We need a three-phase permanent magnet servo motor for machine tool feed axes. The customer is a large machine builder who takes about 8,000 a year and reopens the price every January. Aim for a works cost of 240 euros, encoder included, with room to come down. We wind, assemble and test here, and have turning, milling, grinding and presses. Nearby suppliers do castings of all kinds, forgings, extrusions, sheet metal, plastics, rubber, circuit boards, heat treatment, plating and painting.

The machine fixes the front: 116 mm square flange, 95 j6 spigot 3 mm high, four 9 mm holes on a 130 mm circle, and a plain 24 k6 x 50 shaft with an M8 centre thread. Fitters must reach the four screws from behind with an ordinary key. Stay within 220 mm behind the flange face and 175 mm in height, connectors included. The motor rides on a moving slide, so they want 5.7 kg. It must give 5 N m steadily at standstill, 15 N m peak, and run to 4,800 rpm. Cogging must stay under 2% of the 5 N m, or it shows on the workpiece. The shaft sees 750 N sideways at mid-length and 300 N pushing inwards. Plan for 20,000 hours at an average of 1,000 rpm without regreasing.

Their drive runs on 400 V mains with a regulated 750 V DC link and gives 3 A steady, 12 A peak. It wants absolute position over 4,096 turns, sine and cosine at 2,048 periods a turn, and a winding temperature signal. Both cables end in M23 plugs, and must be able to leave to the rear, the side or the front. There is coolant everywhere, so IP65. The air reaches 40 °C, the motor sits on a steel plate, and there's no fan or water line.

The designer's answer:

**The window that the drive leaves**

The steady rating needs 5 N m / 3 A = 1.67 N m/A. The 750 V link gives at most 750 / √2 = 530 V between phases, so at 4,800 rpm the motor may make 110 V per 1,000 rpm, which corresponds to about 1.8 N m/A. The winding must land between these two figures, near the top, because warm magnets weaken.

The side load acts 25 mm in front of the flange face. With bearing centres 17.5 and 126.5 mm behind it, the front bearing carries 750 × (1 + 42.5 / 109) = 1,040 N and the rear one 290 N.

**Short, with one coil on each tooth**

I choose eight poles and twelve teeth. A distributed winding would run smoothly, but each coil would span a pole, 29 mm at a radius of 37 mm, and its heads would cross their neighbours. A coil round one 8 mm tooth has short heads, and a needle winder can lay it without handwork, which serves the price.

The stack is 100 mm outside and 60 mm long. An 80 mm stack would run cooler and still fit, at about 218 mm behind the flange, but it adds a third to the iron and magnets on a moving slide.

Each coil has 75 turns, and four in series make a phase: about 1.8 N m/A and 110 V per 1,000 rpm cold. At 80 turns the voltage at top speed would be 563 V, over the limit. At 65 turns, 3 A would give only 4.7 N m. Hot magnets call for 78 turns all the same; these pass the limit too, at 549 V, and work only with a drive that weakens the field.

**Getting 100 W out without a fan**

A phase is 4 × 12.6 m of 0.63 mm wire, so 0.0175 × 50.4 / 0.312 = 2.8 ohms cold. At 3 A the three phases lose 3 × 9 × 2.8 = 76 W cold and about 100 W hot. The wire carries 9.6 A/mm², too much for coils that stand in air. Filled epoxy therefore fills the slots and embeds the heads, and the stack is shrunk into an aluminium housing. On a steel plate in 40 °C air I estimate under 125 °C in the winding and under 105 °C at the housing, still to be tested.

The stack goes in 0.16 mm tight. At 180 °C the housing's bore grows by 23e-6 × 160 × 100 = 0.37 mm, so the stack drops in to its shoulder. At 105 °C aluminium outgrows steel by 0.09 mm, less than the loosest fit of 0.12 mm.

**Cogging**

Twelve teeth and eight poles cog 24 times a turn, every 15°. Slanting the teeth would cancel that but obstruct the needle. Instead the rotor has three packs, each 5° on from the last. Nine holes 40° apart do this with one sheet: a pack turned back by one hole stands 5° on from the next pole. Three spring pins hold the packs in line.

Each pack carries eight magnets, bonded on flats and held by a glass band. At 4,800 rpm a magnet pulls outward with 0.0084 × 0.026 × 503² = 55 N, or 0.16 MPa on its bond. The band leaves a gap of 0.7 mm to the stator.

**Shaft and bearings**

The shaft is C45. At its weakest section under the side load, the 23.4 mm relief behind the coupling end, bending gives 32 × 750 × 25 / (π × 23.4³) = 15 MPa.

The front bearing, a 6006, is locked. The rear one, a 6004, slides under a wave spring of 160 N. Locking the rear one would spare the encoder some movement, but the coupling end would wander by 109 × (23 − 11)e-6 × 85 = 0.11 mm as the motor warms. At 85 K of warming the aluminium seat opens by about 0.045 mm round the front ring, more than its press fit. A steel cap therefore clamps that ring, with about 5 kN by estimate. A greased O-ring keeps the sliding ring from creeping.

**A sleeve between two shields**

A cast pot would save a joint, but 1° of draft over 122 mm takes 4 mm off the bore at one end, all to be turned away. An extrusion has no draft. Its eight voids save weight, and four of them pass the M5 x 140 tie screws. The corners are hollowed to a 9.5 mm radius round the mounting screws, which leaves a key its way.

O-rings seal both registers, the connector flanges and the swivels. An FKM seal runs on the 30 mm journal, at 7.5 m/s at top speed. A sponge gasket closes the encoder cover.

**Encoder, connectors and wires**

The encoder is bought. Its 1:10 taper sits in the shaft's tail under one M5 screw, and a torque arm of spring strip holds its body while the shaft moves.

The M23 connectors are bought angled receptacles that swivel by 240°, each outward from rear to front. A ring board joins the coils in star and carries a socket through the rear shield. From there the leads make a loose loop in the encoder room and rise through the swivel, so turning a connector only draws on the loop. Earth has its own lug, screw and leading pin. The temperature sensor lies against a coil.

**Making 8,000 a year**

Both shields and the cover are die-cast in A380, with 0.5 mm left on the shields' machined faces. The housing is sawn from 6063-T6 extrusion and bored in one chucking, so its seat and registers share an axis. Stator and rotor sheets are stamped from 0.5 mm electrical steel, 120 of each. Sheet of 0.35 mm would lose less at 320 Hz, but needs 171 strokes for the same stack. One PPS moulding serves both ends of the stator. The shaft is turned and ground, the balancing plates are turned from tube, the bearing cap is stamped and the gasket is die-cut.

**Assembly and service**

The stator is wound, joined to its board, shrunk into the housing and potted. The rotor is built on the shaft and balanced. The front bearing and cap go into their shield, then the rotor, the shim and circlip, and the seal. This unit slides into the stator, the rear shield follows, and four tie screws close the motor. Connectors, encoder and cover come last. In service the encoder comes out from the rear: a screw in its forcing thread draws the taper. A burnt winding can't be repaired, since it is cast in resin, and is replaced with its housing.

**Check against the brief**

- Flange, spigot, holes and shaft end: met, at 116 mm square, 95 j6 x 3, four 9 mm holes on 130 mm and 24 k6 x 50 with M8. Key access: met, as a 13 mm M8 socket head sits in a 19 mm hollow, open outwards.
- Room: met. The connectors reach 196 mm behind the face when they point rearward and 198 mm as they swing, of 220 mm; the height is 156 mm, of 175 mm.
- Mass 5.7 kg: missed. Rotor 1.7, stator 2.2, housing 0.8, shields and cover 0.65, bearings and seals 0.3, encoder and screws 0.25 and connectors 0.3 make about 6.2 kg. Thick wire and potting cost that weight, and I keep them for the heat. Magnesium shields and cover would save only 0.2 kg and suffer from the coolant, so before release I must ask the buyer whether the slide can carry 6.2 kg.
- 5 N m at 3 A: missed when hot, by calculation. It gives 5.4 N m cold, but magnets that lose about 0.11% per kelvin use up this margin near 85 °C, and 85 K of warming leaves 5.4 × (1 − 0.0011 × 85) = 4.9 N m. Each coil still has 75 turns in the model and must get 78 turns before release, for 4.9 × 78 / 75 = 5.1 N m, and the hot value is still to be tested. 15 N m at 12 A: not shown, as 1.8 × 12 = 21.6 N m leaves out heat and saturation; a field calculation must settle both, and whether hot magnets bear the peak current. Steady torque falls with speed, to an estimated 3 N m at 4,800 rpm.
- 4,800 rpm: to be tested. Even without load the cold motor makes 528 V against 530 V, so under load the drive must weaken the field. With 78 turns it makes 549 V and needs this even without load, so the buyer has to say first whether the drive can do it, and whether its link bears 776 V if it trips at top speed. An unregulated 540 V link would reach about 3,300 rpm.
- Cogging under 2%: under 1% by estimate, to be tested.
- Shaft loads: met. With a notch factor of 3 and 15 N m of torque, the relief sees √(45² + 3 × 18²) = 55 MPa of the 250 MPa or so that C45 bears in rotating bending; the cap's 5 kN holds the 300 N. Life: 20,000 h at 1,000 rpm is 1,200 million turns, and with the thrust the front bearing carries 0.56 × 1.04 + 1.9 × 0.3 = 1.15 kN, so its 13.2 kN rating gives (13.2 / 1.15)³ = 1,500 million. Grease and seal are to be tested, once the grease's life at the hot bearing has been worked out.
- Encoder and temperature signals: met by the bought units, with 2,048 lines, 4,096 counted turns and a KTY84-130 on a coil. Whether the encoder bears the heat of a 105 °C housing must be asked of its maker.
- Cable directions: met, with 240° of swivel for the 180° from rear to front. To turn a connector inward, its neighbour must first be turned away.
- IP65: to be tested.
- 240 euros: not costed. Needle-wound teeth, the extruded housing, 0.5 mm sheet, one rotor sheet and one insulator for both ends serve it, but quotes and our times at 8,000 a year must still be added up, and room to come down shown.

design.py (build123d, millimetres) builds the pieces and their assembly, and ends with product, the parts list, where each made piece names the folder of its shop programs. Its other words: bodies: what moves as one, the first standing still; joins: how the copies of a body hold; joints: a tree, each at 0 in the pose drawn; after: joints that move first; holds_by: the pair that keeps a setting, or hand, or load; flexible: thin and springy; stops: copies that meet at the end of a range; cables: drawn only; order: each copy with the way it comes from, and how far; show: about six seconds of the product at work; stands: false if it is held, hung or bolted down; mounted: what a wall, door or bench holds; comes_out: pulls right out; part_of: the larger machine; in_place: wound, tied or threaded where it sits; yearly: how many are made in a year; spec: the ratings, loads, sizes and flows of such a product; drives: what moves each axis; tools: tool points with their payload; tolerances: datums, sizes and fits that matter, by piece. Part 1 of 3:

FILE: design.py
"""Three-phase permanent magnet servo motor: 116 mm flange, 5 N m, 8 poles, multiturn encoder.

The shaft lies along y and points to -y; the flange face is y = 0. Pieces on the shaft's axis are
built about their own z, which points rearward, with their own y upward.
"""
import math
from functools import cache

from build123d import *


# Flange B5: holes on 130, spigot 95 j6
FLANGE, FLANGE_T, FLANGE_R, FLANGE_DRAFT = 116, 8.5, 9, 4
MOUNT_PCD, MOUNT_D = 130, 9
SPIGOT_D, SPIGOT_H = 95, 3
RECESS_D, RECESS_FLOOR = 85, 5
HUB_D, HUB_FACE = 58.5, 1
RIBS, RIB_W, RIB_TOP = 8, 2.6, 2
AXIS_Z = FLANGE / 2
STOCK = 0.5  # on the machined faces of the castings
LEAD = 0.5  # lead-in chamfers

# Housing
HOUSING_Y, SHIELD_Y, BODY_L = 12.5, 135, 181
HOUSING_L = SHIELD_Y - HOUSING_Y
CROWN, CROWN_R, HOLLOW_R, EDGE_R = 57, 175, 9.5, 1.5
RAW_BORE, FRONT_REGISTER, STATOR_D, REAR_REGISTER = 97.5, 99, 100, 101
REGISTER_L, REGISTER_PLAY = 7, 0.08
SHRINK_FIT = 0.16  # the stack goes in with the housing at 180 C, and at its loosest stays tight until both are at 125 C
HOUSING_WALL, VOID_FROM = 3, 20
TIE_X, TIE_Y, TIE_D, TIE_L, TIE_HOLE, TIE_THREAD, TIE_SEAT = 48.2, 28, 5, 140, 5.5, 9, 10
DOWEL_AT, DOWEL_D, DOWEL_L, DOWEL_HOLE, DOWEL_DEPTH = (0, -53.8), 3, 8, 3.1, 5.5
CORD, GROOVE_W, GROOVE_DEPTH, GROOVE_FROM = 1.5, 2, 1.2, 2.5  # O-rings and their grooves

# Shaft end 24 k6 x 50 with centre hole DIN 332 DS M8
END_D, END_FIT, END_L, END_CHAMFER = 24, 0.01, 50, 0.8
CENTRE_MOUTH, CENTRE_BORE, CENTRE_BORE_L, CENTRE_M, CENTRE_THREAD = 12, 8.4, 6, 8, 19
SEAL_D, SEAL_W, SEAL_Y, SEAL_FACE_D = 52, 7, 1.5, 45

# Bearings 6006 (locked) and 6004 (sliding): bore, outside, width
FRONT_BEARING, FRONT_BEARING_Y = (30, 55, 13), 11
REAR_BEARING, SPRING_H = (20, 42, 12), 2.5
REAR_BEARING_Y = SHIELD_Y - SPRING_H - REAR_BEARING[2]
FRONT_BEARING_END = FRONT_BEARING_Y + FRONT_BEARING[2]
# The locked ring stands proud of its hub, and four screws draw a cap down over it like a disc spring, with about 5 kN
CLAMP_D, CLAMP_T, CLAMP_PROUD, CLAMP_AT, CLAMP_BOSS_R = 76, 3, 0.2, 31.8, 3.8
CLAMP_M, CLAMP_HOLE, CLAMP_THREAD = 4, 4.5, 10
SHAFT_RING, SHAFT_GROOVE_D, SHAFT_GROOVE_W = 1.5, 28.6, 1.6  # DIN 471 30 x 1.5
SHIM_D, SHIM_T = 42, 0.3  # DIN 988 30 x 42, picked to leave the circlip no play
CIRCLIP_Y = FRONT_BEARING_Y - SHIM_T - SHAFT_RING
FRONT_WEB, FRONT_HUB_D, SHOULDER_D = 7.8, 65, 49
FRONT_HUB_END = FRONT_BEARING_END - CLAMP_PROUD
POCKET_RIM, POCKET_FLOOR = 2, 4
BEARING_FIT, LOCKED_FIT, SLIDING_PLAY = 0.01, 0.025, 0.02  # k5 on the shaft, N6 round the locked ring, G6 round the sliding one
CREEP_DEPTH = 1.35  # the greased creep ring is squeezed by a tenth, and drags the sliding ring with under 30 N

# Stator: 12 teeth, each with a coil of 75 turns, all wound the same way round
STACK_Y, SHEET, SHEETS = 45, 0.5, 120
STACK_L = SHEET * SHEETS
STACK_END = STACK_Y + STACK_L
TEETH, STATOR_BORE, TOOTH_W, TOOTH_NECK, SLOT_FLOOR = 12, 58, 8, 31.3, 43.5
SLOT_MOUTH, SLOT_LIP, SLOT_R, LINER = 3, 30.3, 0.8, 0.25
PEGS, PEG_AT, PEG_D, PEG_L, PEG_HOLE = 3, 46.5, 2.3, 3, 2.5
NOTCH_W, NOTCH_FLOOR, LOCK_Y = 3.1, 48.5, STACK_END - 2  # the rim's notch rides over a pin at the mouth of the seat as the stack goes in
CAP_R, CHEEK_H, CHEEK_T, INSULATOR_D, INSULATOR_T = 1.5, 11.5, 1.7, 96.5, 4
CAP_H = INSULATOR_T + CAP_R
LINER_L = STACK_L + 2 * INSULATOR_T  # the liners stand 4 past the iron, for creepage
WIRE, ENAMEL, TURNS, COIL_TO = 0.7, 0.035, (15, 15, 15, 15, 10, 5), 42.7  # 0.63 copper; the short outer layers leave the needle a lane of 2.8
CORE_W, COIL_T, COIL_H = TOOTH_W + 2 * LINER, WIRE * len(TURNS), WIRE * (TURNS[0] + 0.5)
COIL_FROM = COIL_TO - COIL_H
TOOTH_PITCH = 360 / TEETH
POST_AT, POST_PITCH, POST_D, POST_FIT, POST_FROM, POST_L = 46.5, 5, 1, 0.01, 1.5, 13  # two pins behind each tooth take the coil's start and finish
SENSOR_TOOTH, SENSOR_W, SENSOR_T, SENSOR_IN, SENSOR_PITCH = 3, 3.4, 1.8, 8, 2

# The connection board joins the coils in star and carries the stator's socket, which reaches through the rear shield
RING_BORE, RING_D, RING_T, RING_Y, LEG_L, LEG_PLAY = 61, 98, 1.6, STACK_END + CHEEK_H, 2.4, 0.2
LEAD_TEETH, THICK_LEG, THIN_LEG = (3, 1, 2), 1.2, 0.6  # U, V and W begin on these teeth, and in this order turn the shaft clockwise as seen from its end (IEC 60034-8)
SOCKET_AT, SOCKET_W, SOCKET_T, SOCKET_H, SOCKET_WALL, SOCKET_DEPTH, STATOR_PLUG_L = (-2, 35), 26, 8, 23, 1.2, 8, 15
PHASE_WAYS, SENSOR_WAYS, CONTACT_D, CONTACT_L = (0, 5, 10), (-7, -10), 2, 12
SOCKET_Y = RING_Y + RING_T
STATOR_PLUG_Y = SOCKET_Y + SOCKET_H - SOCKET_DEPTH
RESIN_FROM, RESIN_TO, RESIN_BORE = STACK_Y - CHEEK_H - 1, RING_Y + 5, STATOR_BORE + 0.4
RESIN_KEY_D, RESIN_KEY_Y, RESIN_KEY_W = 102.6, STACK_END + 6, 3  # the resin fills a groove of the housing, which locks the stack rearward

# Rotor: 3 bonded packs, each with 8 magnets, north and south outward in turn.
# Each pack stands 5 degrees on from the last, a third of the 15 between two cogs, which cancels the cogging.
POLES, CORE_FLAT, BOND, ROTOR_D, BAND = 8, 24.2, 0.1, 56, 0.3
PACKS, MAGNET_W, MAGNET_L, MAGNET_PLAY, RIDGE_H = 3, 18, 19.6, 0.15, 0.9
PACK_L, PACK_SHEETS = STACK_L / PACKS, SHEETS // PACKS
SKEW = 360 / math.lcm(TEETH, POLES) / PACKS
# Nine holes lie one pole less one step apart: each pack goes on three pins, turned back by one hole
INDEX_PITCH = 360 / POLES - SKEW
INDEX_AT, INDEX_HOLE, INDEX_WALL, INDEX_L, INDEX_PINS = 20, 4, 0.8, 50, 3
SEAT_D, SEAT_FIT, COLLAR_D, STEP_D, TAIL_D = 32, 0.03, 36, 25, 18
PLATE_D, PLATE_T, PLATE_EDGE, PLATE_FIT, PUTTY_AT, PUTTY_D = 55, 3, 0.3, 0.07, 22, 4
PLATE_BORE = SEAT_D + SEAT_FIT - PLATE_FIT
RELIEF_W, RELIEF_DEPTH = 1.5, 0.3

# Rear shield and encoder cover
REAR_PLATE, REAR_L, PAD_W, PAD_H = 5, 30, 60, 58
REAR_D, REAR_WALL, PAD_WALL, REAR_WEB = 88, 4, 7.5, 3.5
PAD_RIB_Y, PAD_RIB_R = 53, 3
REAR_HUB_D, REAR_HUB_L, WEB_HOLE, REAR_RIBS = 50, 15.5, 24, 4
WINDOW_PLAY, PAD_HOLE = 1.5, 14
EARTH_AT, EARTH_H, EARTH_M, EARTH_THREAD, EARTH_WEB = (-4, 45.2), 12, 4, 8.5, 5.5
ARM_AT, ARM_H, ARM_THREAD, SPOT_D = 35, 19, 6.5, 8
COVER_SIDE_ANGLE, COVER_TOP_Y, COVER_INSET, COVER_BOSS_R, COVER_HOLE, COVER_THREAD = 35, 41.4, 3.2, 5.2, 3.4, 7.5
GASKET_T, GASKET_GAP, GASKET_NOTCH, GASKET_BAND, COLLAR_R = 2.5, 1.6, 6.4, 3, 3  # the sponge is squeezed by 0.9, far more than sheet and casting stray
COVER_T, COVER_WALL, COVER_TOP, DOME_D, LIP_H = 3, 2.5, 56, 71, 4
COVER_Y = SHIELD_Y + REAR_L + GASKET_GAP
COVER_H = BODY_L - COVER_Y

# Encoder with taper shaft 9.25 mm, 1:10, central screw M5 x 50 and forcing thread M10 x 1; its heights count from the rotor shaft's end
ENCODER_Y, TAPER_D, TAPER_L, TAPER_M, TAPER_THREAD = 141.5, 9.25, 12, 5, 30
ENCODER_D, ENCODER_FACE, ENCODER_L, ENCODER_TURN = 56, 3, 34.5, 30
SPINDLE_D, SPINDLE_HEAD, SPINDLE_L, SCREW_SEAT, FORCING_M, ENCODER_BEARING = 12, 14, 33, 22, 10, (12, 21, 5)
DISC_D, DISC_Z, BOARD_Z, BOARD_T = 44, 15.5, 18.5, 1.6
PLUG_AT, PLUG_L, PLUG_W, PLUG_T, PLUG_PITCH = 22, 9, 10.4, 3, 2
PLUG_Z = BOARD_Z + BOARD_T + 2
ARM_T, ARM_W, ARM_RING, ARM_Z, ARM_BEND = 0.3, 14, 6, -0.5, 1.2
INNER_LEAF, OUTER_LEAF, LEAF_PAD_Z, LEAF_TOP = 28.8, 29.5, 11.5, 16

# Angled M23 connectors; heights count from the pad, and the mouth points along their y
SWIVEL_X, SWIVEL_Y = 16.25, 150
BASE_W, BASE_H, BASE_PITCH, BASE_THREAD = 26, 5.5, 19.8, 5.3
NECK_D, NECK_Z, COLUMN_D, ELBOW_W, ELBOW_H, MOUTH_Z = 22, 6.5, 25, 27.5, 40, 26
LID_Z, LID_R, LID_FRONT, LID_SCREW, LID_SEAT = 36.5, 14.5, 20.5, (10.3, -5.5), 38.2
EAR_Y, BARREL_END, THREAD_D, THREAD_END, MOUTH_D, MOUTH_END = -9, 22.5, 23, 36, 21.5, 43.5
ELBOW_ROWS = [(3, 2, 17, 9), (7, 3.2, 16.5, 9.7), (12, 6.8, 15.3, 11.4), (17, 11, 14.2, 12.9), (BARREL_END, 13.6, 13.75, 13.6)]
DUST_D, DUST_RIM, DUST_FROM, DUST_END = 25.5, 28, 24.1, 45.5
STEM_D, STEM_BORE, STEM_H, STEM_GROOVE, ELBOW_ROOM, PILOT_L = 16, 11, 18.5, 9.7, 19.6, 2
FRICTION_Z, FRICTION_W, FRICTION_ROOT, FRICTION_WAVES = 11.3, 4, 15, 16
CLIP_Z, CLIP_WIRE, CLIP_ROOT, CLIP_SEAT = 16.5, 1.6, 14.4, 16  # DIN 7993 A 16: 17.6 across when seated, 19.2 on its way in
SWIVEL, SWIVEL_IN, STOP_ANGLE, STOP_R, STOP_H = 240, 30, 30, 9.5, 1.5
SLEEVE_D, INSERT_D, INSERT_FROM, INSERT_FLOOR = 21, 19, 14, 30
PIN_FROM, PIN_SEAT, PIN_END, EARTH_LEADS = 20, 25, 39, 2  # live barrels lie 6 deep in their chambers; earth makes first and breaks last
STRAP_T, STRAP_W, STRAP_L, STRAP_X = 0.5, 1.8, 9, 8.3
THICK_PIN, THIN_PIN, THREAD_PITCH = 2, 1, 1
GRIP = 0.05
LEAD_D, SENSE_D, SIGNAL_D = 1.8, 1, 0.9  # wires over their insulation
BUNDLE = 0.55  # in the swivel the wires lie as their pins do, this much closer

# Fits by ISO 286, as the lower and the upper deviation from the nominal size
SPIGOT_BAND, END_BAND = (-0.009, 0.013), (0.002, 0.015)  # j6 and k6
SPIGOT_RUN_OUT, END_RUN_OUT = 0.03, 0.02
JOURNAL_BAND, LOCKED_BAND, SLIDING_BAND = (0.002, 0.011), (-0.033, -0.014), (0.009, 0.025)  # k5, N6 and G6
SEAT_BAND, PLATE_BAND = (0.026, 0.042), (-0.05, -0.025)  # p6 under the packs and the plates, R7 in the plates
TAPER_BAND, TAIL_PLACE = (-0.015, 0.015), 0.1  # they keep the encoder within its torque arm's travel

PITCH = {2.5: 0.45, 3: 0.5, 4: 0.7, 5: 0.8, 8: 1.25}
TAP_DRILL = {2.5: 2.05, 3: 2.5, 4: 3.3, 5: 4.2, 8: 6.8}
UP, DOWN = (Align.CENTER, Align.CENTER, Align.MIN), (Align.CENTER, Align.CENTER, Align.MAX)


def polar(r, angle):
    return r * math.cos(math.radians(angle)), r * math.sin(math.radians(angle))


def turned(point, angle):
    c, s = polar(1, angle)
    return point[0] * c - point[1] * s, point[0] * s + point[1] * c


def lean(height, angle):
    return height * math.tan(math.radians(angle))


def four(x, y):
    return [(x, y), (-x, y), (-x, -y), (x, -y)]


MOUNT_HOLES = [polar(MOUNT_PCD / 2, 45 + 90 * k) for k in range(4)]
HOLLOW_WALL = MOUNT_HOLES[0][0] - HOLLOW_R
TIE_HOLES = four(TIE_X, TIE_Y)
PUTTY_HOLES = [polar(PUTTY_AT, 360 * (k + 0.5) / POLES) for k in range(POLES)]
INDEX_HOLES = [polar(INDEX_AT, INDEX_PITCH * k) for k in range(round(360 / INDEX_PITCH))]
CLAMP_HOLES = [polar(CLAMP_AT, 180 / RIBS + 90 * k) for k in range(4)]
TOOTH_POSTS = [(POST_AT, side * POST_PITCH / 2) for side in (1, -1)]  # start, finish
POSTS = [turned(at, TOOTH_PITCH * k) for k in range(TEETH) for at in TOOTH_POSTS]
SENSOR_AT = (COIL_TO - 2, CORE_W / 2 + COIL_T + SENSOR_T / 2)
SENSOR_LEGS = [turned((SENSOR_AT[0] + side * SENSOR_PITCH / 2, SENSOR_AT[1]), TOOTH_PITCH * SENSOR_TOOTH) for side in (-1, 1)]
SOCKET_WAYS = [(x, 0) for x in (*PHASE_WAYS, *SENSOR_WAYS)]
SOCKET_LEGS = [(SOCKET_AT[0] + x, SOCKET_AT[1]) for x, _ in SOCKET_WAYS]
ARM_HOLES = [(ARM_AT, 0), (-ARM_AT, 0)]
COVER_HOLES = [(side * x, y) for x, y in ((PAD_W / 2 - COVER_INSET, COVER_TOP_Y), polar(REAR_D / 2 - COVER_INSET, -COVER_SIDE_ANGLE)) for side in (1, -1)]
BASE_HOLES = four(BASE_PITCH / 2, BASE_PITCH / 2)
PAD_HOLES = [(side * SWIVEL_X, SWIVEL_Y - SHIELD_Y) for side in (1, -1)]
PAD_THREADS = [(x + dx, z + dz) for x, z in PAD_HOLES for dx, dz in BASE_HOLES]
LID_HOLES = [(side * LID_SCREW[0], LID_SCREW[1]) for side in (1, -1)]
POWER_PINS = [(-5.3, 1.5), (0, 4.8), (5.3, 1.5), (0, -1.3)]  # U, V, W, earth
AUX_PINS = [polar(6.5, -90 + 30 * k) for k in range(-2, 3)]  # sensor, brake and screen
SENSOR_PINS = AUX_PINS[1::2]
SIGNAL_PINS = [polar(6.5, 90 + 36 * k) for k in range(10)]


# ---------------------------------------------------------------- sketches and cutters

def half_section(points, radius=0):
    """Half a section through the z axis, from (r, z) corners; a corner with a third number is rounded to it."""
    with BuildSketch(Plane.XZ) as section:
        Polygon(*[p[:2] for p in points], align=None)
        for p in points:
            if len(p) > 2 or radius:
                fillet(section.vertices().sort_by_distance((*p[:2], 0))[0], p[2] if len(p) > 2 else radius)
    return section.sketch


def ring_section(inner, outer, z0, z1):
    return half_section([(inner / 2, z0), (outer / 2, z0), (outer / 2, z1), (inner / 2, z1)])


def sector(inner, outer, middle, angle):
    """Part of a ring between two radii."""
    a, b = middle - angle / 2, middle + angle / 2
    with BuildSketch() as part_ring:
        with BuildLine():
            ThreePointArc(polar(inner, a), polar(inner, middle), polar(inner, b))
            Line(polar(inner, b), polar(outer, b))
            ThreePointArc(polar(outer, b), polar(outer, middle), polar(outer, a))
            Line(polar(outer, a), polar(inner, a))
        make_face()
    return part_ring.sketch


def drill_depth(d, thread):
    """The tap drill runs 1.6 pitches past the thread."""
    return round(thread + 1.6 * PITCH[d], 1)


def drilled(d, depth):
    """A blind hole down from z = 0, with a 140 degree point."""
    with BuildPart() as hole:
        revolve(half_section([(0, 0), (d / 2, 0), (d / 2, -depth), (0, -depth - lean(d / 2, 20))]), Axis.Z)
    return hole.part


def tapped(d, thread):
    """A blind tapped hole down from z = 0."""
    with BuildPart() as hole:
        add(drilled(TAP_DRILL[d], drill_depth(d, thread)))
        revolve(ring_section(0, d, -thread, 0), Axis.Z)
    return hole.part


def cast_rib(width, top, foot, r0, r1):
    """A radial rib along x that stands on the level foot and ends at the level top, with draft and fillets."""
    way = math.copysign(1, top - foot)
    root, foot = width / 2 + lean(abs(top - foot), 4), foot - 0.05 * way
    with BuildPart() as rib:
        with BuildSketch(Plane.YZ.offset(r0)) as section:
            side = [(root + 1, foot - way), (root + 1, foot), (root, foot), (width / 2, top)]
            Polygon(*side, *[(-x, z) for x, z in reversed(side)], align=None)
            fillet([v for v in section.vertices() if abs(abs(v.X) - root) < 0.01], 0.8)
            fillet([v for v in section.vertices() if abs(v.Y - top) < 0.01], 0.5)
        extrude(amount=r1 - r0, dir=(1, 0, 0))
    return rib.part


@cache
def body_outline():
    """Four crowned faces, and corners hollowed so that a key reaches the mounting screws."""
    with BuildSketch() as outline:
        Rectangle(FLANGE, FLANGE)
        for k in range(4):
            with Locations(polar(CROWN - CROWN_R, 90 * k)):
                Circle(CROWN_R, mode=Mode.INTERSECT)
        with Locations(*four(HOLLOW_WALL + FLANGE / 4, HOLLOW_WALL + FLANGE / 4)):
            RectangleRounded(FLANGE / 2, FLANGE / 2, HOLLOW_R, mode=Mode.SUBTRACT)
        fillet([v for v in outline.vertices() if max(abs(v.X), abs(v.Y)) > HOLLOW_WALL + HOLLOW_R + 1], EDGE_R)
    return outline.sketch


def keyhole(inset, top, corner=1.5):
    """The rear body's outline: round, with the connector block on top."""
    with BuildSketch() as outline:
        Circle(REAR_D / 2 - inset)
        Rectangle(PAD_W - 2 * inset, top, align=(Align.CENTER, Align.MIN))
        fillet(outline.vertices().group_by(Axis.Y)[-2], 4 + inset)
        fillet(outline.vertices().group_by(Axis.Y)[-1], corner)
    return outline.sketch


@cache
def rear_opening(boss=COVER_BOSS_R, blend=2):
    """The mouth of the encoder room, with the four bosses of the cover screws, and two ribs that keep the inner threads of the pad blind."""
    with BuildSketch() as opening:
        add(keyhole(REAR_WALL, PAD_H - PAD_WALL + 0.8, 2.5))
        with Locations(*COVER_HOLES):
            Circle(boss, mode=Mode.SUBTRACT)
        fillet([v for v in opening.vertices() if any(abs(math.dist((v.X, v.Y), h) - boss) < 0.01 and abs(abs(v.X) - abs(h[0])) < 0.99 * boss for h in COVER_HOLES)], blend)
        with Locations(*[(side * (SWIVEL_X - BASE_PITCH / 2), PAD_RIB_Y) for side in (1, -1)]):
            Circle(PAD_RIB_R, mode=Mode.SUBTRACT)
        fillet([v for v in opening.vertices().group_by(Axis.Y)[-1] if abs(v.X) < SWIVEL_X], 1.5)
    return opening.sketch


def drafted(sketch, z, height, angle, radius=0):
    """An outline drawn from the level z over height (up or down), narrowing by the draft angle; radius rounds its far edge."""
    with BuildPart() as prism:
        with BuildSketch(Plane.XY.offset(z)):
            add(sketch)
        extrude(amount=height)
        draft([f for f in prism.faces() if abs(f.normal_at().Z) < 0.01], Plane((0, 0, z), z_dir=(0, 0, math.copysign(1, height))), angle)
        if radius:
            fillet(prism.edges().group_by(Axis.Z)[-1 if height > 0 else 0], radius)
    return prism.part


# ---------------------------------------------------------------- front shield

FRONT_REGISTER_R = (FRONT_REGISTER - REGISTER_PLAY) / 2
FRONT_SEAT_R = (FRONT_BEARING[1] - LOCKED_FIT) / 2
FRONT_REGISTER_END = HOUSING_Y + REGISTER_L
FRONT_GROOVE_Y = HOUSING_Y + GROOVE_FROM
# Turned contours as (r, z), each from its open end inward
SPIGOT_CUT = [(SPIGOT_D / 2 - LEAD, -SPIGOT_H), (SPIGOT_D / 2, LEAD - SPIGOT_H), (SPIGOT_D / 2, 0)]
SEAL_CUT = [(SEAL_D / 2 + 0.3, HUB_FACE), (SEAL_D / 2, HUB_FACE + 0.8), (SEAL_D / 2, SEAL_Y + SEAL_W), (SHOULDER_D / 2, SEAL_Y + SEAL_W)]
FRONT_REGISTER_CUT = [(FRONT_REGISTER_R - LEAD, FRONT_REGISTER_END), (FRONT_REGISTER_R, FRONT_REGISTER_END - 1), (FRONT_REGISTER_R, HOUSING_Y)]
FRONT_SEAT_CUT = [(FRONT_SEAT_R + LEAD, FRONT_HUB_END), (FRONT_SEAT_R, FRONT_HUB_END - 1), (FRONT_SEAT_R, FRONT_BEARING_Y),
                  (SHOULDER_D / 2, FRONT_BEARING_Y), (SHOULDER_D / 2, SEAL_Y + SEAL_W)]


def pad_pockets():
    """A channel round the register, broken by the bosses of the tie screws and the dowel."""
    with BuildSketch() as face:
        with Locations((0, CROWN - CROWN_R)):
            Circle(CROWN_R - POCKET_RIM)
        Rectangle(2 * (HOLLOW_WALL - POCKET_RIM), FLANGE, align=(Align.CENTER, Align.MIN), mode=Mode.INTERSECT)
    with BuildSketch() as pockets:
        with PolarLocations(0, 4):
            add(face.sketch)
        Circle(MOUNT_PCD / 2 - HOLLOW_R - POCKET_RIM)
        Circle(FRONT_REGISTER / 2 + 1.1, mode=Mode.SUBTRACT)
        for at, width in (*[(at, 2 * TIE_D + 1) for at in TIE_HOLES], (DOWEL_AT, 2.4 * DOWEL_D)):
            with Locations(at):
                Trapezoid(width + 6, 4 * TIE_D, 72, rotation=math.degrees(math.atan2(at[1], at[0])) + 90, mode=Mode.SUBTRACT)
        fillet(pockets.vertices(), 1)
    return pockets.sketch


@cache
def front_shield_casting():
    hub, seat, ring = HUB_D / 2, FRONT_BEARING[1] / 2 - STOCK, FRONT_REGISTER_R - 3.6
    with BuildPart() as casting:
        # flange, and the pad that meets the housing
        with BuildSketch(mode=Mode.PRIVATE) as square:
            RectangleRounded(FLANGE, FLANGE, FLANGE_R)
        add(drafted(square.sketch, FLANGE_T, -FLANGE_T - STOCK, FLANGE_DRAFT))
        add(drafted(body_outline(), FLANGE_T, HOUSING_Y + STOCK - FLANGE_T, 3))
        Cylinder(SPIGOT_D / 2, 2 * FRONT_HUB_END, mode=Mode.SUBTRACT)
        # spigot, recess, web, hub and register
        revolve(half_section([
            (SEAL_D / 2 - STOCK, HUB_FACE - STOCK), (hub, HUB_FACE - STOCK), (hub + 0.4, RECESS_FLOOR, 1), (RECESS_D / 2 - 0.6, RECESS_FLOOR, 1),
            (RECESS_D / 2, -SPIGOT_H - STOCK), (SPIGOT_D / 2 + STOCK, -SPIGOT_H - STOCK), (SPIGOT_D / 2 + STOCK + 0.2, -STOCK),
            (FRONT_REGISTER_R + STOCK + 0.2, HOUSING_Y + STOCK), (FRONT_REGISTER_R + STOCK - 0.1, FRONT_REGISTER_END + STOCK),
            (ring + 0.6, FRONT_REGISTER_END + STOCK), (ring, FRONT_WEB, 1), (FRONT_HUB_D / 2 + 0.8, FRONT_WEB, 1.5),
            (FRONT_HUB_D / 2, FRONT_HUB_END + STOCK), (seat + 0.2, FRONT_HUB_END + STOCK), (seat - 0.5, FRONT_BEARING_Y + STOCK, 0.8),
            (SHOULDER_D / 2 - STOCK + 0.1, FRONT_BEARING_Y + STOCK), (SHOULDER_D / 2 - STOCK - 0.1, FLANGE_T),
            (SHOULDER_D / 2 - STOCK, SEAL_Y + SEAL_W - STOCK), (SEAL_D / 2 - STOCK - 0.45, SEAL_Y + SEAL_W - STOCK, 0.8)]), Axis.Z)
        # pockets that thin the pad
        for pocket in pad_pockets().faces():
            add(drafted(pocket, HOUSING_Y + STOCK, POCKET_FLOOR - HOUSING_Y - STOCK, 2.5, 0.6), mode=Mode.SUBTRACT)
        # bosses for the bearing cap's screws
        with Locations(*CLAMP_HOLES):
            add(cast_boss(CLAMP_BOSS_R, FRONT_WEB, FRONT_HUB_END + STOCK, 1.5))
        # cored leads for the drills
        with Locations(*[(x, y, FRONT_HUB_END + STOCK) for x, y in CLAMP_HOLES]):
            Cone(1.2, 1.6, CLAMP_THREAD - 2, align=DOWN, mode=Mode.SUBTRACT)
        with Locations(*[(x, y, HOUSING_Y + STOCK) for x, y in TIE_HOLES]):
            Cone(1.45, 1.95, TIE_THREAD, align=DOWN, mode=Mode.SUBTRACT)
        with Locations(*[(x, y, FLANGE_T) for x, y in MOUNT_HOLES]):
            Cone(MOUNT_D / 2 - 0.3, MOUNT_D / 2 - 0.9, FLANGE_T + STOCK, align=DOWN, mode=Mode.SUBTRACT)
        # ribs in the recess, and behind the web
        with PolarLocations(0, RIBS):
            add(cast_rib(RIB_W, RIB_TOP, RECESS_FLOOR, hub - 1, RECESS_D / 2 + 1))
        with PolarLocations(0, RIBS, 180 / RIBS):
            add(cast_rib(2.2, FRONT_REGISTER_END - 2, FRONT_WEB, FRONT_HUB_D / 2 - 1, ring + 1))
    return casting.part


def make_front_shield():
    far, before, behind = FLANGE, -SPIGOT_H - 1, FRONT_HUB_END + 1
    with BuildPart() as shield:
        add(front_shield_casting())
        # flange face, spigot, hub face and seal bore
        revolve(half_section([(0, before), (0, SEAL_Y + SEAL_W), *SEAL_CUT[::-1], (HUB_D / 2 + 2, HUB_FACE), (HUB_D / 2 + 2, -SPIGOT_H), *SPIGOT_CUT, (far, 0), (far, before)]), Axis.Z, mode=Mode.SUBTRACT)
        # bearing seat, register and joint face
        revolve(half_section([(0, behind), (0, SEAL_Y + SEAL_W), *FRONT_SEAT_CUT[::-1], (CLAMP_D / 2, FRONT_HUB_END), (CLAMP_D / 2, FRONT_REGISTER_END),
                              *FRONT_REGISTER_CUT, (far, HOUSING_Y), (far, behind)]), Axis.Z, mode=Mode.SUBTRACT)
        revolve(ring_section(FRONT_REGISTER - 2 * GROOVE_DEPTH, FLANGE, FRONT_GROOVE_Y, FRONT_GROOVE_Y + GROOVE_W), Axis.Z, mode=Mode.SUBTRACT)
        with Locations(*MOUNT_HOLES):
            Hole(MOUNT_D / 2)
        with Locations(*[(x, y, HOUSING_Y) for x, y in TIE_HOLES]):
            add(tapped(TIE_D, TIE_THREAD), mode=Mode.SUBTRACT)
        with Locations(*[(x, y, FRONT_HUB_END) for x, y in CLAMP_HOLES]):
            add(tapped(CLAMP_M, CLAMP_THREAD), mode=Mode.SUBTRACT)
        with Locations((*DOWEL_AT, HOUSING_Y)):
            add(drilled(DOWEL_D, DOWEL_DEPTH), mode=Mode.SUBTRACT)
    return shield.part


def make_bearing_cap():
    """It clamps the locked bearing's outer ring against its shoulder, so that the ring neither floats nor creeps in the warm shield"""
    with BuildPart() as cap:
        with BuildSketch():
            Circle(CLAMP_D / 2)
            Circle(SHOULDER_D / 2, mode=Mode.SUBTRACT)
            with Locations(*CLAMP_HOLES):
                Circle(CLAMP_HOLE / 2, mode=Mode.SUBTRACT)
        extrude(amount=CLAMP_T)
    return cap.part


# ---------------------------------------------------------------- housing

STATOR_SEAT = STATOR_D - SHRINK_FIT
HOUSING_CUT = [(REAR_REGISTER / 2 + LEAD, HOUSING_L), (REAR_REGISTER / 2, HOUSING_L - 1.5), (REAR_REGISTER / 2, STACK_END + 3 - HOUSING_Y), (STATOR_SEAT / 2, STACK_END + 1 - HOUSING_Y),
               (STATOR_SEAT / 2, STACK_Y - HOUSING_Y), (FRONT_REGISTER / 2, STACK_Y - HOUSING_Y), (FRONT_REGISTER / 2, 1.5), (FRONT_REGISTER / 2 + LEAD, 0)]


@cache
def housing_section():
    """The extrusion: eight like voids, four of which pass the tie screws"""
    with BuildSketch() as voids:
        with Locations((0, CROWN - CROWN_R)):
            Circle(CROWN_R - HOUSING_WALL)
        Rectangle(2 * (HOLLOW_WALL - HOUSING_WALL), FLANGE, align=(Align.CENTER, Align.MIN), mode=Mode.INTERSECT)
        Rectangle(2 * VOID_FROM, 2 * FLANGE, mode=Mode.SUBTRACT)
        Circle(STATOR_D / 2 + HOUSING_WALL, mode=Mode.SUBTRACT)
        fillet(voids.vertices(), 1.4)
    with BuildSketch() as section:
        add(body_outline())
        Circle(RAW_BORE / 2, mode=Mode.SUBTRACT)
        with PolarLocations(0, 4):
            add(voids.sketch, mode=Mode.SUBTRACT)
    return section.sketch


def make_housing():
    with BuildPart() as housing:
        extrude(housing_section(), HOUSING_L, dir=(0, 0, 1))
        revolve(half_section([(0, HOUSING_L), *HOUSING_CUT, (0, 0)]), Axis.Z, mode=Mode.SUBTRACT)
        revolve(ring_section(0, RESIN_KEY_D, RESIN_KEY_Y - HOUSING_Y, RESIN_KEY_Y + RESIN_KEY_W - HOUSING_Y), Axis.Z, mode=Mode.SUBTRACT)
        with Locations(Location((*DOWEL_AT, HOUSING_L)), Location((*DOWEL_AT, 0), (180, 0, 0))):
            add(drilled(DOWEL_HOLE, DOWEL_DEPTH), mode=Mode.SUBTRACT)
        with Locations(Location((0, -CROWN, LOCK_Y - HOUSING_Y), (90, 0, 0))):
            Hole(DOWEL_D / 2, CROWN - NOTCH_FLOOR)
    return housing.part


# ---------------------------------------------------------------- rear shield, cover and gasket

REAR_REGISTER_R = (REAR_REGISTER - REGISTER_PLAY) / 2
REAR_SEAT_R = (REAR_BEARING[1] + SLIDING_PLAY) / 2
CREEP_GROOVE_D, CREEP_GROOVE_Z = REAR_BEARING[1] + 2 * CREEP_DEPTH, -SPRING_H - (REAR_BEARING[2] + GROOVE_W) / 2  # its O-ring keeps the sliding ring from turning
REAR_REGISTER_CUT = [(REAR_REGISTER_R - LEAD, -REGISTER_L), (REAR_REGISTER_R, 1 - REGISTER_L), (REAR_REGISTER_R, 0)]
REAR_SEAT_CUT = [(REAR_SEAT_R + LEAD, -REAR_HUB_L), (REAR_SEAT_R, 1 - REAR_HUB_L), (REAR_SEAT_R, 0), (WEB_HOLE / 2, 0), (WEB_HOLE / 2, REAR_WEB)]
PAD = Plane((0, PAD_H, 0), x_dir=(1, 0, 0), z_dir=(0, 1, 0))


@cache
def rear_shield_casting():
    ring, seat = REAR_REGISTER_R - 4, REAR_SEAT_R - STOCK
    with BuildPart() as casting:
        # plate, body with connector block, and the encoder room
        add(drafted(body_outline(), -STOCK, REAR_PLATE + STOCK, 2))
        add(drafted(keyhole(-0.4, PAD_H + STOCK + 0.4), -STOCK, REAR_L + 2 * STOCK, 1))
        add(drafted(rear_opening(), REAR_L + STOCK, REAR_WEB - REAR_L - STOCK, 1.8, 1), mode=Mode.SUBTRACT)
        # register and bearing hub with its ribs
        revolve(half_section([(ring - 2, 0), (ring - 2, -STOCK), (ring, -STOCK, 1), (ring + 0.5, -REGISTER_L - STOCK), (REAR_REGISTER_R + STOCK - 0.1, -REGISTER_L - STOCK),
                              (REAR_REGISTER_R + STOCK + 0.2, -STOCK), (REAR_REGISTER_R, 0)]), Axis.Z)
        revolve(half_section([(seat - 2, 0), (seat - 2, -STOCK), (seat - 0.5, -STOCK, 0.8), (seat + 0.2, -REAR_HUB_L - STOCK), (REAR_HUB_D / 2, -REAR_HUB_L - STOCK),
                              (REAR_HUB_D / 2 + 0.6, -STOCK, 1), (REAR_HUB_D / 2 + 2, -STOCK), (REAR_HUB_D / 2 + 2, 0)]), Axis.Z)
        with PolarLocations(0, REAR_RIBS, 45):
            add(cast_rib(2.4, 1 - REGISTER_L, -STOCK, REAR_HUB_D / 2 - 1, ring + 1.5))
        # bosses for the tie screws, the torque arm and the earth lug
        with Locations(*TIE_HOLES):
            add(cast_boss(4.4, REAR_PLATE, TIE_SEAT))
        with Locations(EARTH_AT):
            add(cast_boss(3.9, REAR_WEB, EARTH_H + STOCK))
        with BuildSketch(mode=Mode.PRIVATE) as web:
            SlotCenterPoint((ARM_AT + 3, 0), (ARM_AT + 6, 0), 6.2)
        with Locations(*ARM_HOLES):
            add(cast_boss(3.3, REAR_WEB, ARM_H + STOCK))
        # a web ties each of the arm's bosses to the wall
        with PolarLocations(0, len(ARM_HOLES)):
            add(drafted(web.sketch, REAR_WEB - 1, ARM_H - REAR_WEB, 2))
        # a web ties the earth boss to the pad's nearer rib, and ends below the lug's seat; the boss is cored for its drill
        with BuildSketch(mode=Mode.PRIVATE) as earth_web:
            SlotCenterPoint((Vector(EARTH_AT) + Vector(BASE_PITCH / 2 - SWIVEL_X, PAD_RIB_Y)) / 2, EARTH_AT, EARTH_WEB)
        add(drafted(earth_web.sketch, REAR_WEB - 1, EARTH_H - STOCK - REAR_WEB + 1, 3))
        with Locations((*EARTH_AT, EARTH_H + STOCK)):
            Cone(1.2, 1.6, EARTH_THREAD - 1, align=DOWN, mode=Mode.SUBTRACT)
        # the shaft's way, and the window for the stator's socket
        with Locations((0, 0, -STOCK)):
            Cone(WEB_HOLE / 2 - STOCK, WEB_HOLE / 2 - STOCK + 0.35, REAR_WEB + STOCK, align=UP, mode=Mode.SUBTRACT)
        with BuildSketch(mode=Mode.PRIVATE) as window:
            with Locations(SOCKET_AT):
                RectangleRounded(SOCKET_W + 2 * WINDOW_PLAY, SOCKET_T + 2 * WINDOW_PLAY, 2.5)
        add(drafted(window.sketch, REAR_WEB + 2, -REAR_WEB - 2 - STOCK, 5), mode=Mode.SUBTRACT)
    return casting.part


def cast_boss(r, foot, top, angle=3):
    root = r + lean(top - foot, angle)
    with BuildPart() as boss:
        revolve(half_section([(0, foot - 1), (root + 1, foot - 1), (root + 1, foot), (root, foot, 0.8), (r, top), (0, top)]), Axis.Z)
    return boss.part


def make_rear_shield():
    far, before = FLANGE, -REAR_HUB_L - 1
    with BuildPart() as shield:
        add(rear_shield_casting())
        # bearing seat, register and joint face
        revolve(half_section([(0, before), (0, REAR_WEB), *REAR_SEAT_CUT[::-1], (REAR_HUB_D / 2 + 2, -REAR_HUB_L), (REAR_HUB_D / 2 + 2, -REGISTER_L),
                              *REAR_REGISTER_CUT, (far, 0), (far, before)]), Axis.Z, mode=Mode.SUBTRACT)
        revolve(ring_section(REAR_REGISTER - 2 * GROOVE_DEPTH, FLANGE, -GROOVE_FROM - GROOVE_W, -GROOVE_FROM), Axis.Z, mode=Mode.SUBTRACT)
        revolve(ring_section(0, CREEP_GROOVE_D, CREEP_GROOVE_Z, CREEP_GROOVE_Z + GROOVE_W), Axis.Z, mode=Mode.SUBTRACT)
        # cover face, boss tops and their threads
        split(bisect_by=Plane.XY.offset(REAR_L), keep=Keep.BOTTOM)
        with Locations(*[(x, y, REAR_L) for x, y in COVER_HOLES]):
            add(tapped(3, COVER_THREAD), mode=Mode.SUBTRACT)
        for at, top, d, thread in [*[(at, ARM_H, 3, ARM_THREAD) for at in ARM_HOLES], (EARTH_AT, EARTH_H, EARTH_M, EARTH_THREAD)]:
            with Locations((*at, top)):
                Cylinder(SPOT_D / 2, 1, align=UP, mode=Mode.SUBTRACT)
                add(tapped(d, thread), mode=Mode.SUBTRACT)
        with Locations(*TIE_HOLES):
            Hole(TIE_HOLE / 2)
        with Locations(DOWEL_AT):
            Hole(DOWEL_D / 2)
        # connector pad
        split(bisect_by=PAD, keep=Keep.BOTTOM)
        with Locations(*[PAD.location * Pos(x, -z) for x, z in PAD_HOLES]):
            CounterSinkHole(PAD_HOLE / 2, PAD_HOLE / 2 + LEAD, PAD_WALL + 2, 90)
        with Locations(*[PAD.location * Pos(x, -z) for x, z in PAD_THREADS]):
            add(tapped(3, BASE_THREAD), mode=Mode.SUBTRACT)
    return shield.part


@cache
def cover_casting():
    dome, lip = DOME_D / 2, REAR_D / 2 - REAR_WALL - 0.35
    with BuildPart() as casting:
        add(drafted(keyhole(0, COVER_TOP, 3), 0, COVER_T, 3))
        Cylinder(dome - 1, 2 * COVER_H, mode=Mode.SUBTRACT)
        revolve(half_section([(dome - COVER_WALL + 0.3, 0), (dome + 1.3, 0), (dome + 1.3, COVER_T), (dome + 0.3, COVER_T, 0.8), (dome - 0.3, COVER_H, 4), (0, COVER_H),
                              (0, COVER_H - COVER_WALL), (dome - COVER_WALL - 0.3, COVER_H - COVER_WALL, 1.5)]), Axis.Z)
        # three lips centre it in the encoder room
        for angle in (10, 170, 270):
            add(drafted(sector(lip - 2.2, lip, angle, 36), 0, -LIP_H, 5))
        # the screws draw four collars down on the shield, which sets the gasket's squeeze
        with Locations(*COVER_HOLES):
            Cone(COLLAR_R - 0.1, COLLAR_R, GASKET_GAP, align=DOWN)
    return casting.part


def make_encoder_cover():
    with BuildPart() as cover:
        add(cover_casting())
        with Locations(*COVER_HOLES):
            Hole(COVER_HOLE / 2)
    return cover.part


@cache
def gasket_outline():
    """The band runs inside the screws, and is notched round their collars."""
    with BuildSketch() as outline:
        add(keyhole(0, COVER_TOP, 3))
        add(rear_opening(GASKET_NOTCH / 2 + GASKET_BAND, 1), mode=Mode.SUBTRACT)
        for at, way in zip(COVER_HOLES, (0, 180, -COVER_SIDE_ANGLE, 180 + COVER_SIDE_ANGLE)):
            with Locations(Location((*at, 0), (0, 0, way))):
                SlotCenterPoint((REAR_WALL, 0), (0, 0), GASKET_NOTCH, mode=Mode.SUBTRACT)
    return outline.sketch


def make_cover_gasket():
    with BuildPart() as gasket:
        extrude(gasket_outline(), GASKET_T, dir=(0, 0, 1))
    return gasket.part


def make_rating_plate():
    """Foil on the housing's crowned side"""
    with BuildPart() as plate:
        with Locations((CROWN - CROWN_R, 0)):
            Cylinder(CROWN_R + 0.15, 70)
            Cylinder(CROWN_R, 70, mode=Mode.SUBTRACT)
        with BuildSketch(Plane.YZ):
            RectangleRounded(40, 70, 2)
        extrude(amount=FLANGE, mode=Mode.INTERSECT)
    return plate.part


# ---------------------------------------------------------------- stator

@cache
def slot_outline():
    """One slot along x, between two parallel-sided teeth."""
    half = TOOTH_PITCH / 2
    side = [(STATOR_BORE / 2 - 2, SLOT_MOUTH / 2), (SLOT_LIP, SLOT_MOUTH / 2), turned((TOOTH_NECK, -TOOTH_W / 2), half), turned((SLOT_FLOOR, -TOOTH_W / 2), half)]
    with BuildSketch() as slot:
        Polygon(*[(x, -y) for x, y in side], (SLOT_FLOOR / polar(1, half)[0], 0), *side[::-1], align=None)
        fillet([v for v in slot.vertices() if v.X > SLOT_LIP - 0.01], SLOT_R)
    return slot.sketch


def stator_rim(d):
    """The notch, behind the lowest tooth, clocks the sheets in the stack and the stack in the housing."""
    with BuildSketch() as rim:
        Circle(d / 2)
        with Locations((0, -NOTCH_FLOOR)):
            RectangleRounded(NOTCH_W, d / 4, 0.3, align=(Align.CENTER, Align.MAX), mode=Mode.SUBTRACT)
    return rim.sketch


def stator_section():
    with BuildSketch() as section:
        add(stator_rim(STATOR_D))
        Circle(STATOR_BORE / 2, mode=Mode.SUBTRACT)
        with PolarLocations(0, TEETH, TOOTH_PITCH / 2):
            add(slot_outline(), mode=Mode.SUBTRACT)
    return section.sketch


def make_stator_lamination():
    with BuildPart() as sheet:
        extrude(stator_section(), SHEET, dir=(0, 0, 1))
        with PolarLocations(PEG_AT, PEGS):
            Hole(PEG_HOLE / 2)
    return sheet.part


@cache
def make_slot_liner():
    with BuildPart() as liner:
        with BuildSketch():
            add(slot_outline())
            offset(slot_outline(), -LINER, mode=Mode.SUBTRACT)
            Circle(SLOT_LIP + 0.6, mode=Mode.SUBTRACT)
        extrude(amount=LINER_L)
    return liner.part


@cache
def insulator_body():
    """A ring on the yoke, and on each tooth a saddle between two cheeks; the liners' ends reach in under them."""
    inner, outer = COIL_FROM - 0.1 - CHEEK_T / 2, COIL_TO + 0.1 + CHEEK_T / 2
    with BuildSketch() as foot:
        Circle(INSULATOR_D / 2)
        Circle(SLOT_FLOOR - 1, mode=Mode.SUBTRACT)
        with PolarLocations(inner - 0.6, TEETH):
            Rectangle(SLOT_FLOOR - inner + 1, TOOTH_W, align=(Align.MIN, Align.CENTER))
        with PolarLocations(0, TEETH, TOOTH_PITCH / 2):
            add(slot_outline(), mode=Mode.SUBTRACT)
    with BuildPart() as tooth:
        with BuildSketch(Plane.YZ.offset(inner)):
            with Locations((0, INSULATOR_T)):
                SlotOverall(CORE_W, 2 * CAP_R)
                Rectangle(2 * CORE_W, CAP_H, align=(Align.CENTER, Align.MAX), mode=Mode.SUBTRACT)
        extrude(amount=POST_AT - inner - 1)
        # the outer cheek has two gaps for the wire's way to the pins
        with BuildSketch(Plane.XY.offset(INSULATOR_T)):
            for x, y, width in ((inner, 0, 13), (outer, 0, 3), (outer, 6, 5), (outer, -6, 5)):
                with Locations((x, y)):
                    RectangleRounded(CHEEK_T, width, 0.6)
        extrude(amount=CHEEK_H - INSULATOR_T, taper=1)
        with BuildSketch(Plane.XY.offset(INSULATOR_T)):
            with Locations((POST_AT - 0.5, 0)):
                RectangleRounded(4, POST_PITCH + 4, 0.8)
        extrude(amount=CAP_R, taper=1)
    with BuildPart() as insulator:
        add(drafted(foot.sketch, INSULATOR_T, -INSULATOR_T, 1))
        with PolarLocations(0, TEETH):
            add(tooth.part)
    return insulator.part


def make_end_insulator():
    with BuildPart() as insulator:
        add(insulator_body())
        # the saddles are cored from below
        with BuildSketch():
            with PolarLocations(COIL_FROM + 0.5, TEETH):
                RectangleRounded(COIL_H + CHEEK_T, TOOTH_W - 4, 1, align=(Align.MIN, Align.CENTER))
        extrude(amount=CAP_H - 2.5, taper=2, mode=Mode.SUBTRACT)
        with Locations(*[(x, y, POST_FROM) for x, y in POSTS]):
            Cylinder((POST_D - POST_FIT) / 2, CAP_H, align=UP, mode=Mode.SUBTRACT)
        with PolarLocations(PEG_AT, PEGS):
            Cone(PEG_D / 2 - 0.15, PEG_D / 2, PEG_L, align=DOWN)
    return insulator.part


def make_winding_pin():
    """The knurl on its foot bites into the insulator"""
    with BuildPart() as pin:
        Cylinder(POST_D / 2, POST_L, align=UP)
        chamfer(pin.edges().filter_by(GeomType.CIRCLE), 0.2)
    return pin.part


def coil_outline(out):
    """The line that lies so far outside the insulated tooth."""
    with BuildSketch() as outline:
        RectangleRounded(STACK_L + 2 * (CAP_H + out), CORE_W + 2 * out, CAP_R + out)
    return outline.sketch


@cache
def coil_body():
    """The wound tooth as a whole: its layers, and its start and finish, each led to a pin and wrapped round it."""
    head, post = -STACK_L / 2 - CAP_H, POST_AT - COIL_FROM
    with BuildPart() as coil:
        for layer, turns in enumerate(TURNS):
            with BuildSketch(Plane.XY.offset(COIL_H)):
                add(coil_outline(WIRE * (layer + 1)))
            extrude(amount=-WIRE * (turns + 0.5))
        for (_, y), out in zip(TOOTH_POSTS, (WIRE / 2, COIL_T - WIRE / 2)):
            with Locations((head - out, y, COIL_H - WIRE)):
                Box(WIRE, WIRE, post - COIL_H + WIRE, align=UP)
            with Locations((head - COIL_T / 2, y, post)):
                Cylinder(POST_D / 2 + WIRE, COIL_T, rotation=(0, 90, 0))
    return coil.part


def make_coil():
    """Needle-wound on the tooth; its own z points outward, and it is long along x."""
    with BuildPart() as coil:
        add(coil_body())
        with BuildSketch():
            # each layer is one band; they are joined at the head where the wire steps out
            for layer in range(len(TURNS) - 1, 0, -1):
                add(coil_outline(WIRE * layer + ENAMEL))
                add(coil_outline(WIRE * layer - ENAMEL), mode=Mode.SUBTRACT)
            with Locations((-STACK_L / 2 - CAP_H - COIL_T / 2, 0)):
                Rectangle(COIL_T, WIRE, mode=Mode.SUBTRACT)
            add(coil_outline(0))
        extrude(amount=COIL_H, mode=Mode.SUBTRACT)
        with Locations(*[(0, y, POST_AT - COIL_FROM) for _, y in TOOTH_POSTS]):
            Cylinder(POST_D / 2 + 0.02, 2 * STACK_L, rotation=(0, 90, 0), mode=Mode.SUBTRACT)
    return coil.part


def make_temperature_sensor():
    """It lies on a coil's flank in a double sleeve, with its legs in the connection board."""
    with BuildPart() as sensor:
        with BuildSketch():
            RectangleRounded(SENSOR_W, SENSOR_T, 0.6)
        extrude(amount=-CHEEK_H - SENSOR_IN)
        with GridLocations(SENSOR_PITCH, 1, 2, 1):
            Cylinder(THIN_LEG / 2, LEG_L, align=UP)
    return sensor.part


def make_connection_board():
    """Four layers: one for each phase, and one for the star point"""
    legs = [*[(at, POST_D) for at in POSTS], *[(at, THIN_LEG) for at in SENSOR_LEGS], *[(at, THICK_LEG) for at in SOCKET_LEGS]]
    with BuildPart() as board:
        with BuildSketch():
            Circle(RING_D / 2)
            Circle(RING_BORE / 2, mode=Mode.SUBTRACT)
            for at, d in legs:
                with Locations(at):
                    Circle((d + LEG_PLAY) / 2, mode=Mode.SUBTRACT)
        extrude(amount=RING_T)
    return board.part


def stator_plug_outline(grip):
    """A rib off the middle keys the plug."""
    with BuildSketch() as outline:
        RectangleRounded(SOCKET_W - 2 * SOCKET_WALL + grip, SOCKET_T - 2 * SOCKET_WALL + grip, 0.8)
        with Locations((SENSOR_WAYS[0] / 2, SOCKET_T / 2 - SOCKET_WALL)):
            Rectangle(2, SOCKET_WALL)
    return outline.sketch

def make_stator_socket():
    with BuildPart() as socket:
        with BuildSketch():
            RectangleRounded(SOCKET_W, SOCKET_T, 1.5)
        extrude(amount=SOCKET_H)
        chamfer(socket.edges().group_by(Axis.Z)[-1], 0.3)
        with BuildSketch(Plane.XY.offset(SOCKET_H)):
            add(stator_plug_outline(0))
        extrude(amount=-SOCKET_DEPTH, mode=Mode.SUBTRACT)
        with Locations(*SOCKET_WAYS):
            Hole(THICK_LEG / 2)
    return socket.part


def make_socket_pin():
    with BuildPart() as pin:
        Cylinder(THICK_LEG / 2, LEG_L + SOCKET_H - 2, align=UP)
        chamfer(pin.edges().filter_by(GeomType.CIRCLE), 0.3)
    return pin.part


def make_stator_plug():
    with BuildPart() as plug:
        extrude(stator_plug_outline(GRIP), STATOR_PLUG_L, dir=(0, 0, 1))
        chamfer(plug.edges().group_by(Axis.Z)[0], 0.3)
        with Locations(*SOCKET_WAYS):
            Hole(THICK_LEG / 2 + 0.1)
        with Locations(*[(x, y, 1) for x, y in SOCKET_WAYS]):
            Cylinder((CONTACT_D - GRIP) / 2, STATOR_PLUG_L, align=UP, mode=Mode.SUBTRACT)
    return plug.part


def make_plug_contact():
    """A sprung sleeve that grips its pin, with the crimp behind it"""
    with BuildPart() as contact:
        Cylinder(CONTACT_D / 2, CONTACT_L, align=UP)
        Cylinder((THICK_LEG - GRIP) / 2, SOCKET_DEPTH - 2, align=UP, mode=Mode.SUBTRACT)
    return contact.part


# Places in the stator, with z counted from the flange face
LINER_PLACES = [Rot(0, 0, TOOTH_PITCH * (k + 0.5)) * Pos(0, 0, STACK_Y - INSULATOR_T) for k in range(TEETH)]
INSULATOR_PLACES = [Pos(0, 0, STACK_Y) * Rot(180, 0, 0), Pos(0, 0, STACK_END)]
COIL_PLACES = [Rot(0, 0, TOOTH_PITCH * k) * Pos(COIL_FROM, 0, STACK_Y + STACK_L / 2) * Rot(0, 90, 0) for k in range(TEETH)]
POST_PLACES = [Pos(*at, STACK_END + POST_FROM) for at in POSTS]
SENSOR_PLACE = Rot(0, 0, TOOTH_PITCH * SENSOR_TOOTH) * Pos(*SENSOR_AT, RING_Y)
SOCKET_PLACE = Pos(*SOCKET_AT, SOCKET_Y)
LEG_PLACES = [Pos(*at, SOCKET_Y - LEG_L) for at in SOCKET_LEGS]
LOCK_PLACE = Pos(0, -NOTCH_FLOOR, LOCK_Y) * Rot(90, 0, 0)


def make_potting():
    """Poured under vacuum round a mandrel. It fills the slots and their mouths, parts the phases, embeds heads and board, and leads their heat to the housing"""
    bore, front, seat, rear, key = RESIN_BORE / 2, FRONT_REGISTER / 2, STATOR_SEAT / 2, REAR_REGISTER / 2, RESIN_KEY_D / 2
    with BuildPart() as resin:
        revolve(half_section([(bore, RESIN_FROM), (front, RESIN_FROM), (front, STACK_Y), (seat, STACK_Y), (seat, STACK_END + 1), (rear, STACK_END + 3), (rear, RESIN_KEY_Y),
                              (key, RESIN_KEY_Y), (key, RESIN_KEY_Y + RESIN_KEY_W), (rear, RESIN_KEY_Y + RESIN_KEY_W), (rear, RESIN_TO), (bore, RESIN_TO)]), Axis.Z)
        with BuildSketch(Plane.XY.offset(STACK_Y)):
            add(stator_section())
        extrude(amount=STACK_L, mode=Mode.SUBTRACT)
        revolve(ring_section(RING_BORE, RING_D, RING_Y, SOCKET_Y), Axis.Z, mode=Mode.SUBTRACT)
        embedded = ((LINER_PLACES, make_slot_liner()), (INSULATOR_PLACES, insulator_body()), (COIL_PLACES, coil_body()), (POST_PLACES, make_winding_pin()),
                    ([SENSOR_PLACE], make_temperature_sensor()), ([SOCKET_PLACE], make_stator_socket()), (LEG_PLACES, make_socket_pin()), ([LOCK_PLACE], make_dowel()))
        add([place * piece for places, piece in embedded for place in places], mode=Mode.SUBTRACT)
    return resin.solids().sort_by(SortBy.VOLUME)[-1]


# ---------------------------------------------------------------- rotor

END_R = (END_D + END_FIT) / 2
JOURNAL_R, REAR_JOURNAL_R, SEAT_R = (FRONT_BEARING[0] + BEARING_FIT) / 2, (REAR_BEARING[0] + BEARING_FIT) / 2, (SEAT_D + SEAT_FIT) / 2
COLLAR_END, SEAT_END, TAIL_Y = STACK_Y - PLATE_T, STACK_END + PLATE_T + 1, REAR_BEARING_Y + REAR_BEARING[2] + 1
SHAFT_FRONT_CUT = [(END_R - END_CHAMFER, -END_L), (END_R, END_CHAMFER - END_L), (END_R, 0), (JOURNAL_R - LEAD, 0), (JOURNAL_R, 1.5), (JOURNAL_R, FRONT_BEARING_END),
                   (COLLAR_D / 2 - LEAD, FRONT_BEARING_END), (COLLAR_D / 2, FRONT_BEARING_END + LEAD), (COLLAR_D / 2, COLLAR_END)]
SHAFT_REAR_CUT = [(TAIL_D / 2 - LEAD, ENCODER_Y), (TAIL_D / 2, ENCODER_Y - LEAD), (TAIL_D / 2, TAIL_Y), (REAR_JOURNAL_R - LEAD, TAIL_Y), (REAR_JOURNAL_R, TAIL_Y - 1), (REAR_JOURNAL_R, REAR_BEARING_Y),
                  (STEP_D / 2 - LEAD, REAR_BEARING_Y), (STEP_D / 2, REAR_BEARING_Y - LEAD), (STEP_D / 2, SEAT_END), (SEAT_R - LEAD, SEAT_END), (SEAT_R, SEAT_END - 1), (SEAT_R, COLLAR_END), (COLLAR_D / 2, COLLAR_END)]
TAPER_CUT = [(TAPER_D / 2 + LEAD, ENCODER_Y), (TAPER_D / 2 - 0.04, ENCODER_Y - 0.8), (TAPER_D / 2 - TAPER_L / 20, ENCODER_Y - TAPER_L)]
# (root diameter, from, width): the circlip's groove, and a relief at each ground shoulder
SHAFT_GROOVES = [(SHAFT_GROOVE_D, CIRCLIP_Y, SHAFT_GROOVE_W), (END_D - 2 * RELIEF_DEPTH, -RELIEF_W, RELIEF_W),
                 (FRONT_BEARING[0] - 2 * RELIEF_DEPTH, FRONT_BEARING_END - RELIEF_W, RELIEF_W),
                 (SEAT_D - 2 * RELIEF_DEPTH, COLLAR_END, RELIEF_W), (REAR_BEARING[0] - 2 * RELIEF_DEPTH, REAR_BEARING_Y, RELIEF_W)]


def make_shaft():
    cone = (CENTRE_MOUTH - CENTRE_BORE) / 2 / lean(1, 30)
    with BuildPart() as shaft:
        revolve(half_section([(0, -END_L), *SHAFT_FRONT_CUT, *SHAFT_REAR_CUT[-2::-1], (0, ENCODER_Y)]), Axis.Z)
        for root, z, width in SHAFT_GROOVES:
            revolve(ring_section(root, 2 * COLLAR_D, z, z + width), Axis.Z, mode=Mode.SUBTRACT)
        with Locations(Location((0, 0, -END_L), (180, 0, 0))):
            Cone(CENTRE_BORE / 2, CENTRE_MOUTH / 2, cone, align=DOWN, mode=Mode.SUBTRACT)
            add(drilled(CENTRE_BORE, CENTRE_BORE_L), mode=Mode.SUBTRACT)
            add(tapped(CENTRE_M, CENTRE_THREAD), mode=Mode.SUBTRACT)
        revolve(half_section([(0, ENCODER_Y), *TAPER_CUT, (0, ENCODER_Y - TAPER_L)]), Axis.Z, mode=Mode.SUBTRACT)
        with Locations((0, 0, ENCODER_Y)):
            add(tapped(TAPER_M, TAPER_THREAD), mode=Mode.SUBTRACT)
    return shaft.part


@cache
def rotor_rim():
    """Eight flats, with a ridge between neighbours that places the magnets."""
    with BuildSketch() as rim:
        Circle(math.hypot(CORE_FLAT + RIDGE_H, MAGNET_W / 2 + MAGNET_PLAY))
        with PolarLocations(CORE_FLAT, POLES):
            Rectangle(ROTOR_D / 4, MAGNET_W + 2 * MAGNET_PLAY, align=(Align.MIN, Align.CENTER), mode=Mode.SUBTRACT)
        fillet(rim.vertices(), 0.25)
    return rim.sketch


def make_rotor_lamination():
    with BuildPart() as sheet:
        with BuildSketch():
            add(rotor_rim())
            Circle(SEAT_D / 2, mode=Mode.SUBTRACT)
            with Locations(*INDEX_HOLES):
                Circle(INDEX_HOLE / 2, mode=Mode.SUBTRACT)
        extrude(amount=SHEET)
    return sheet.part


def make_rotor_pin():
    """ISO 8752, as it sits sprung in the stamped holes, where it leaves the packs no play."""
    r = (INDEX_HOLE + GRIP) / 2
    with BuildPart() as pin:
        revolve(half_section([(r - INDEX_WALL, 0), (r - 0.2, 0), (r, 0.7), (r, INDEX_L - 0.7), (r - 0.2, INDEX_L), (r - INDEX_WALL, INDEX_L)]), Axis.Z, 345)
    return pin.part
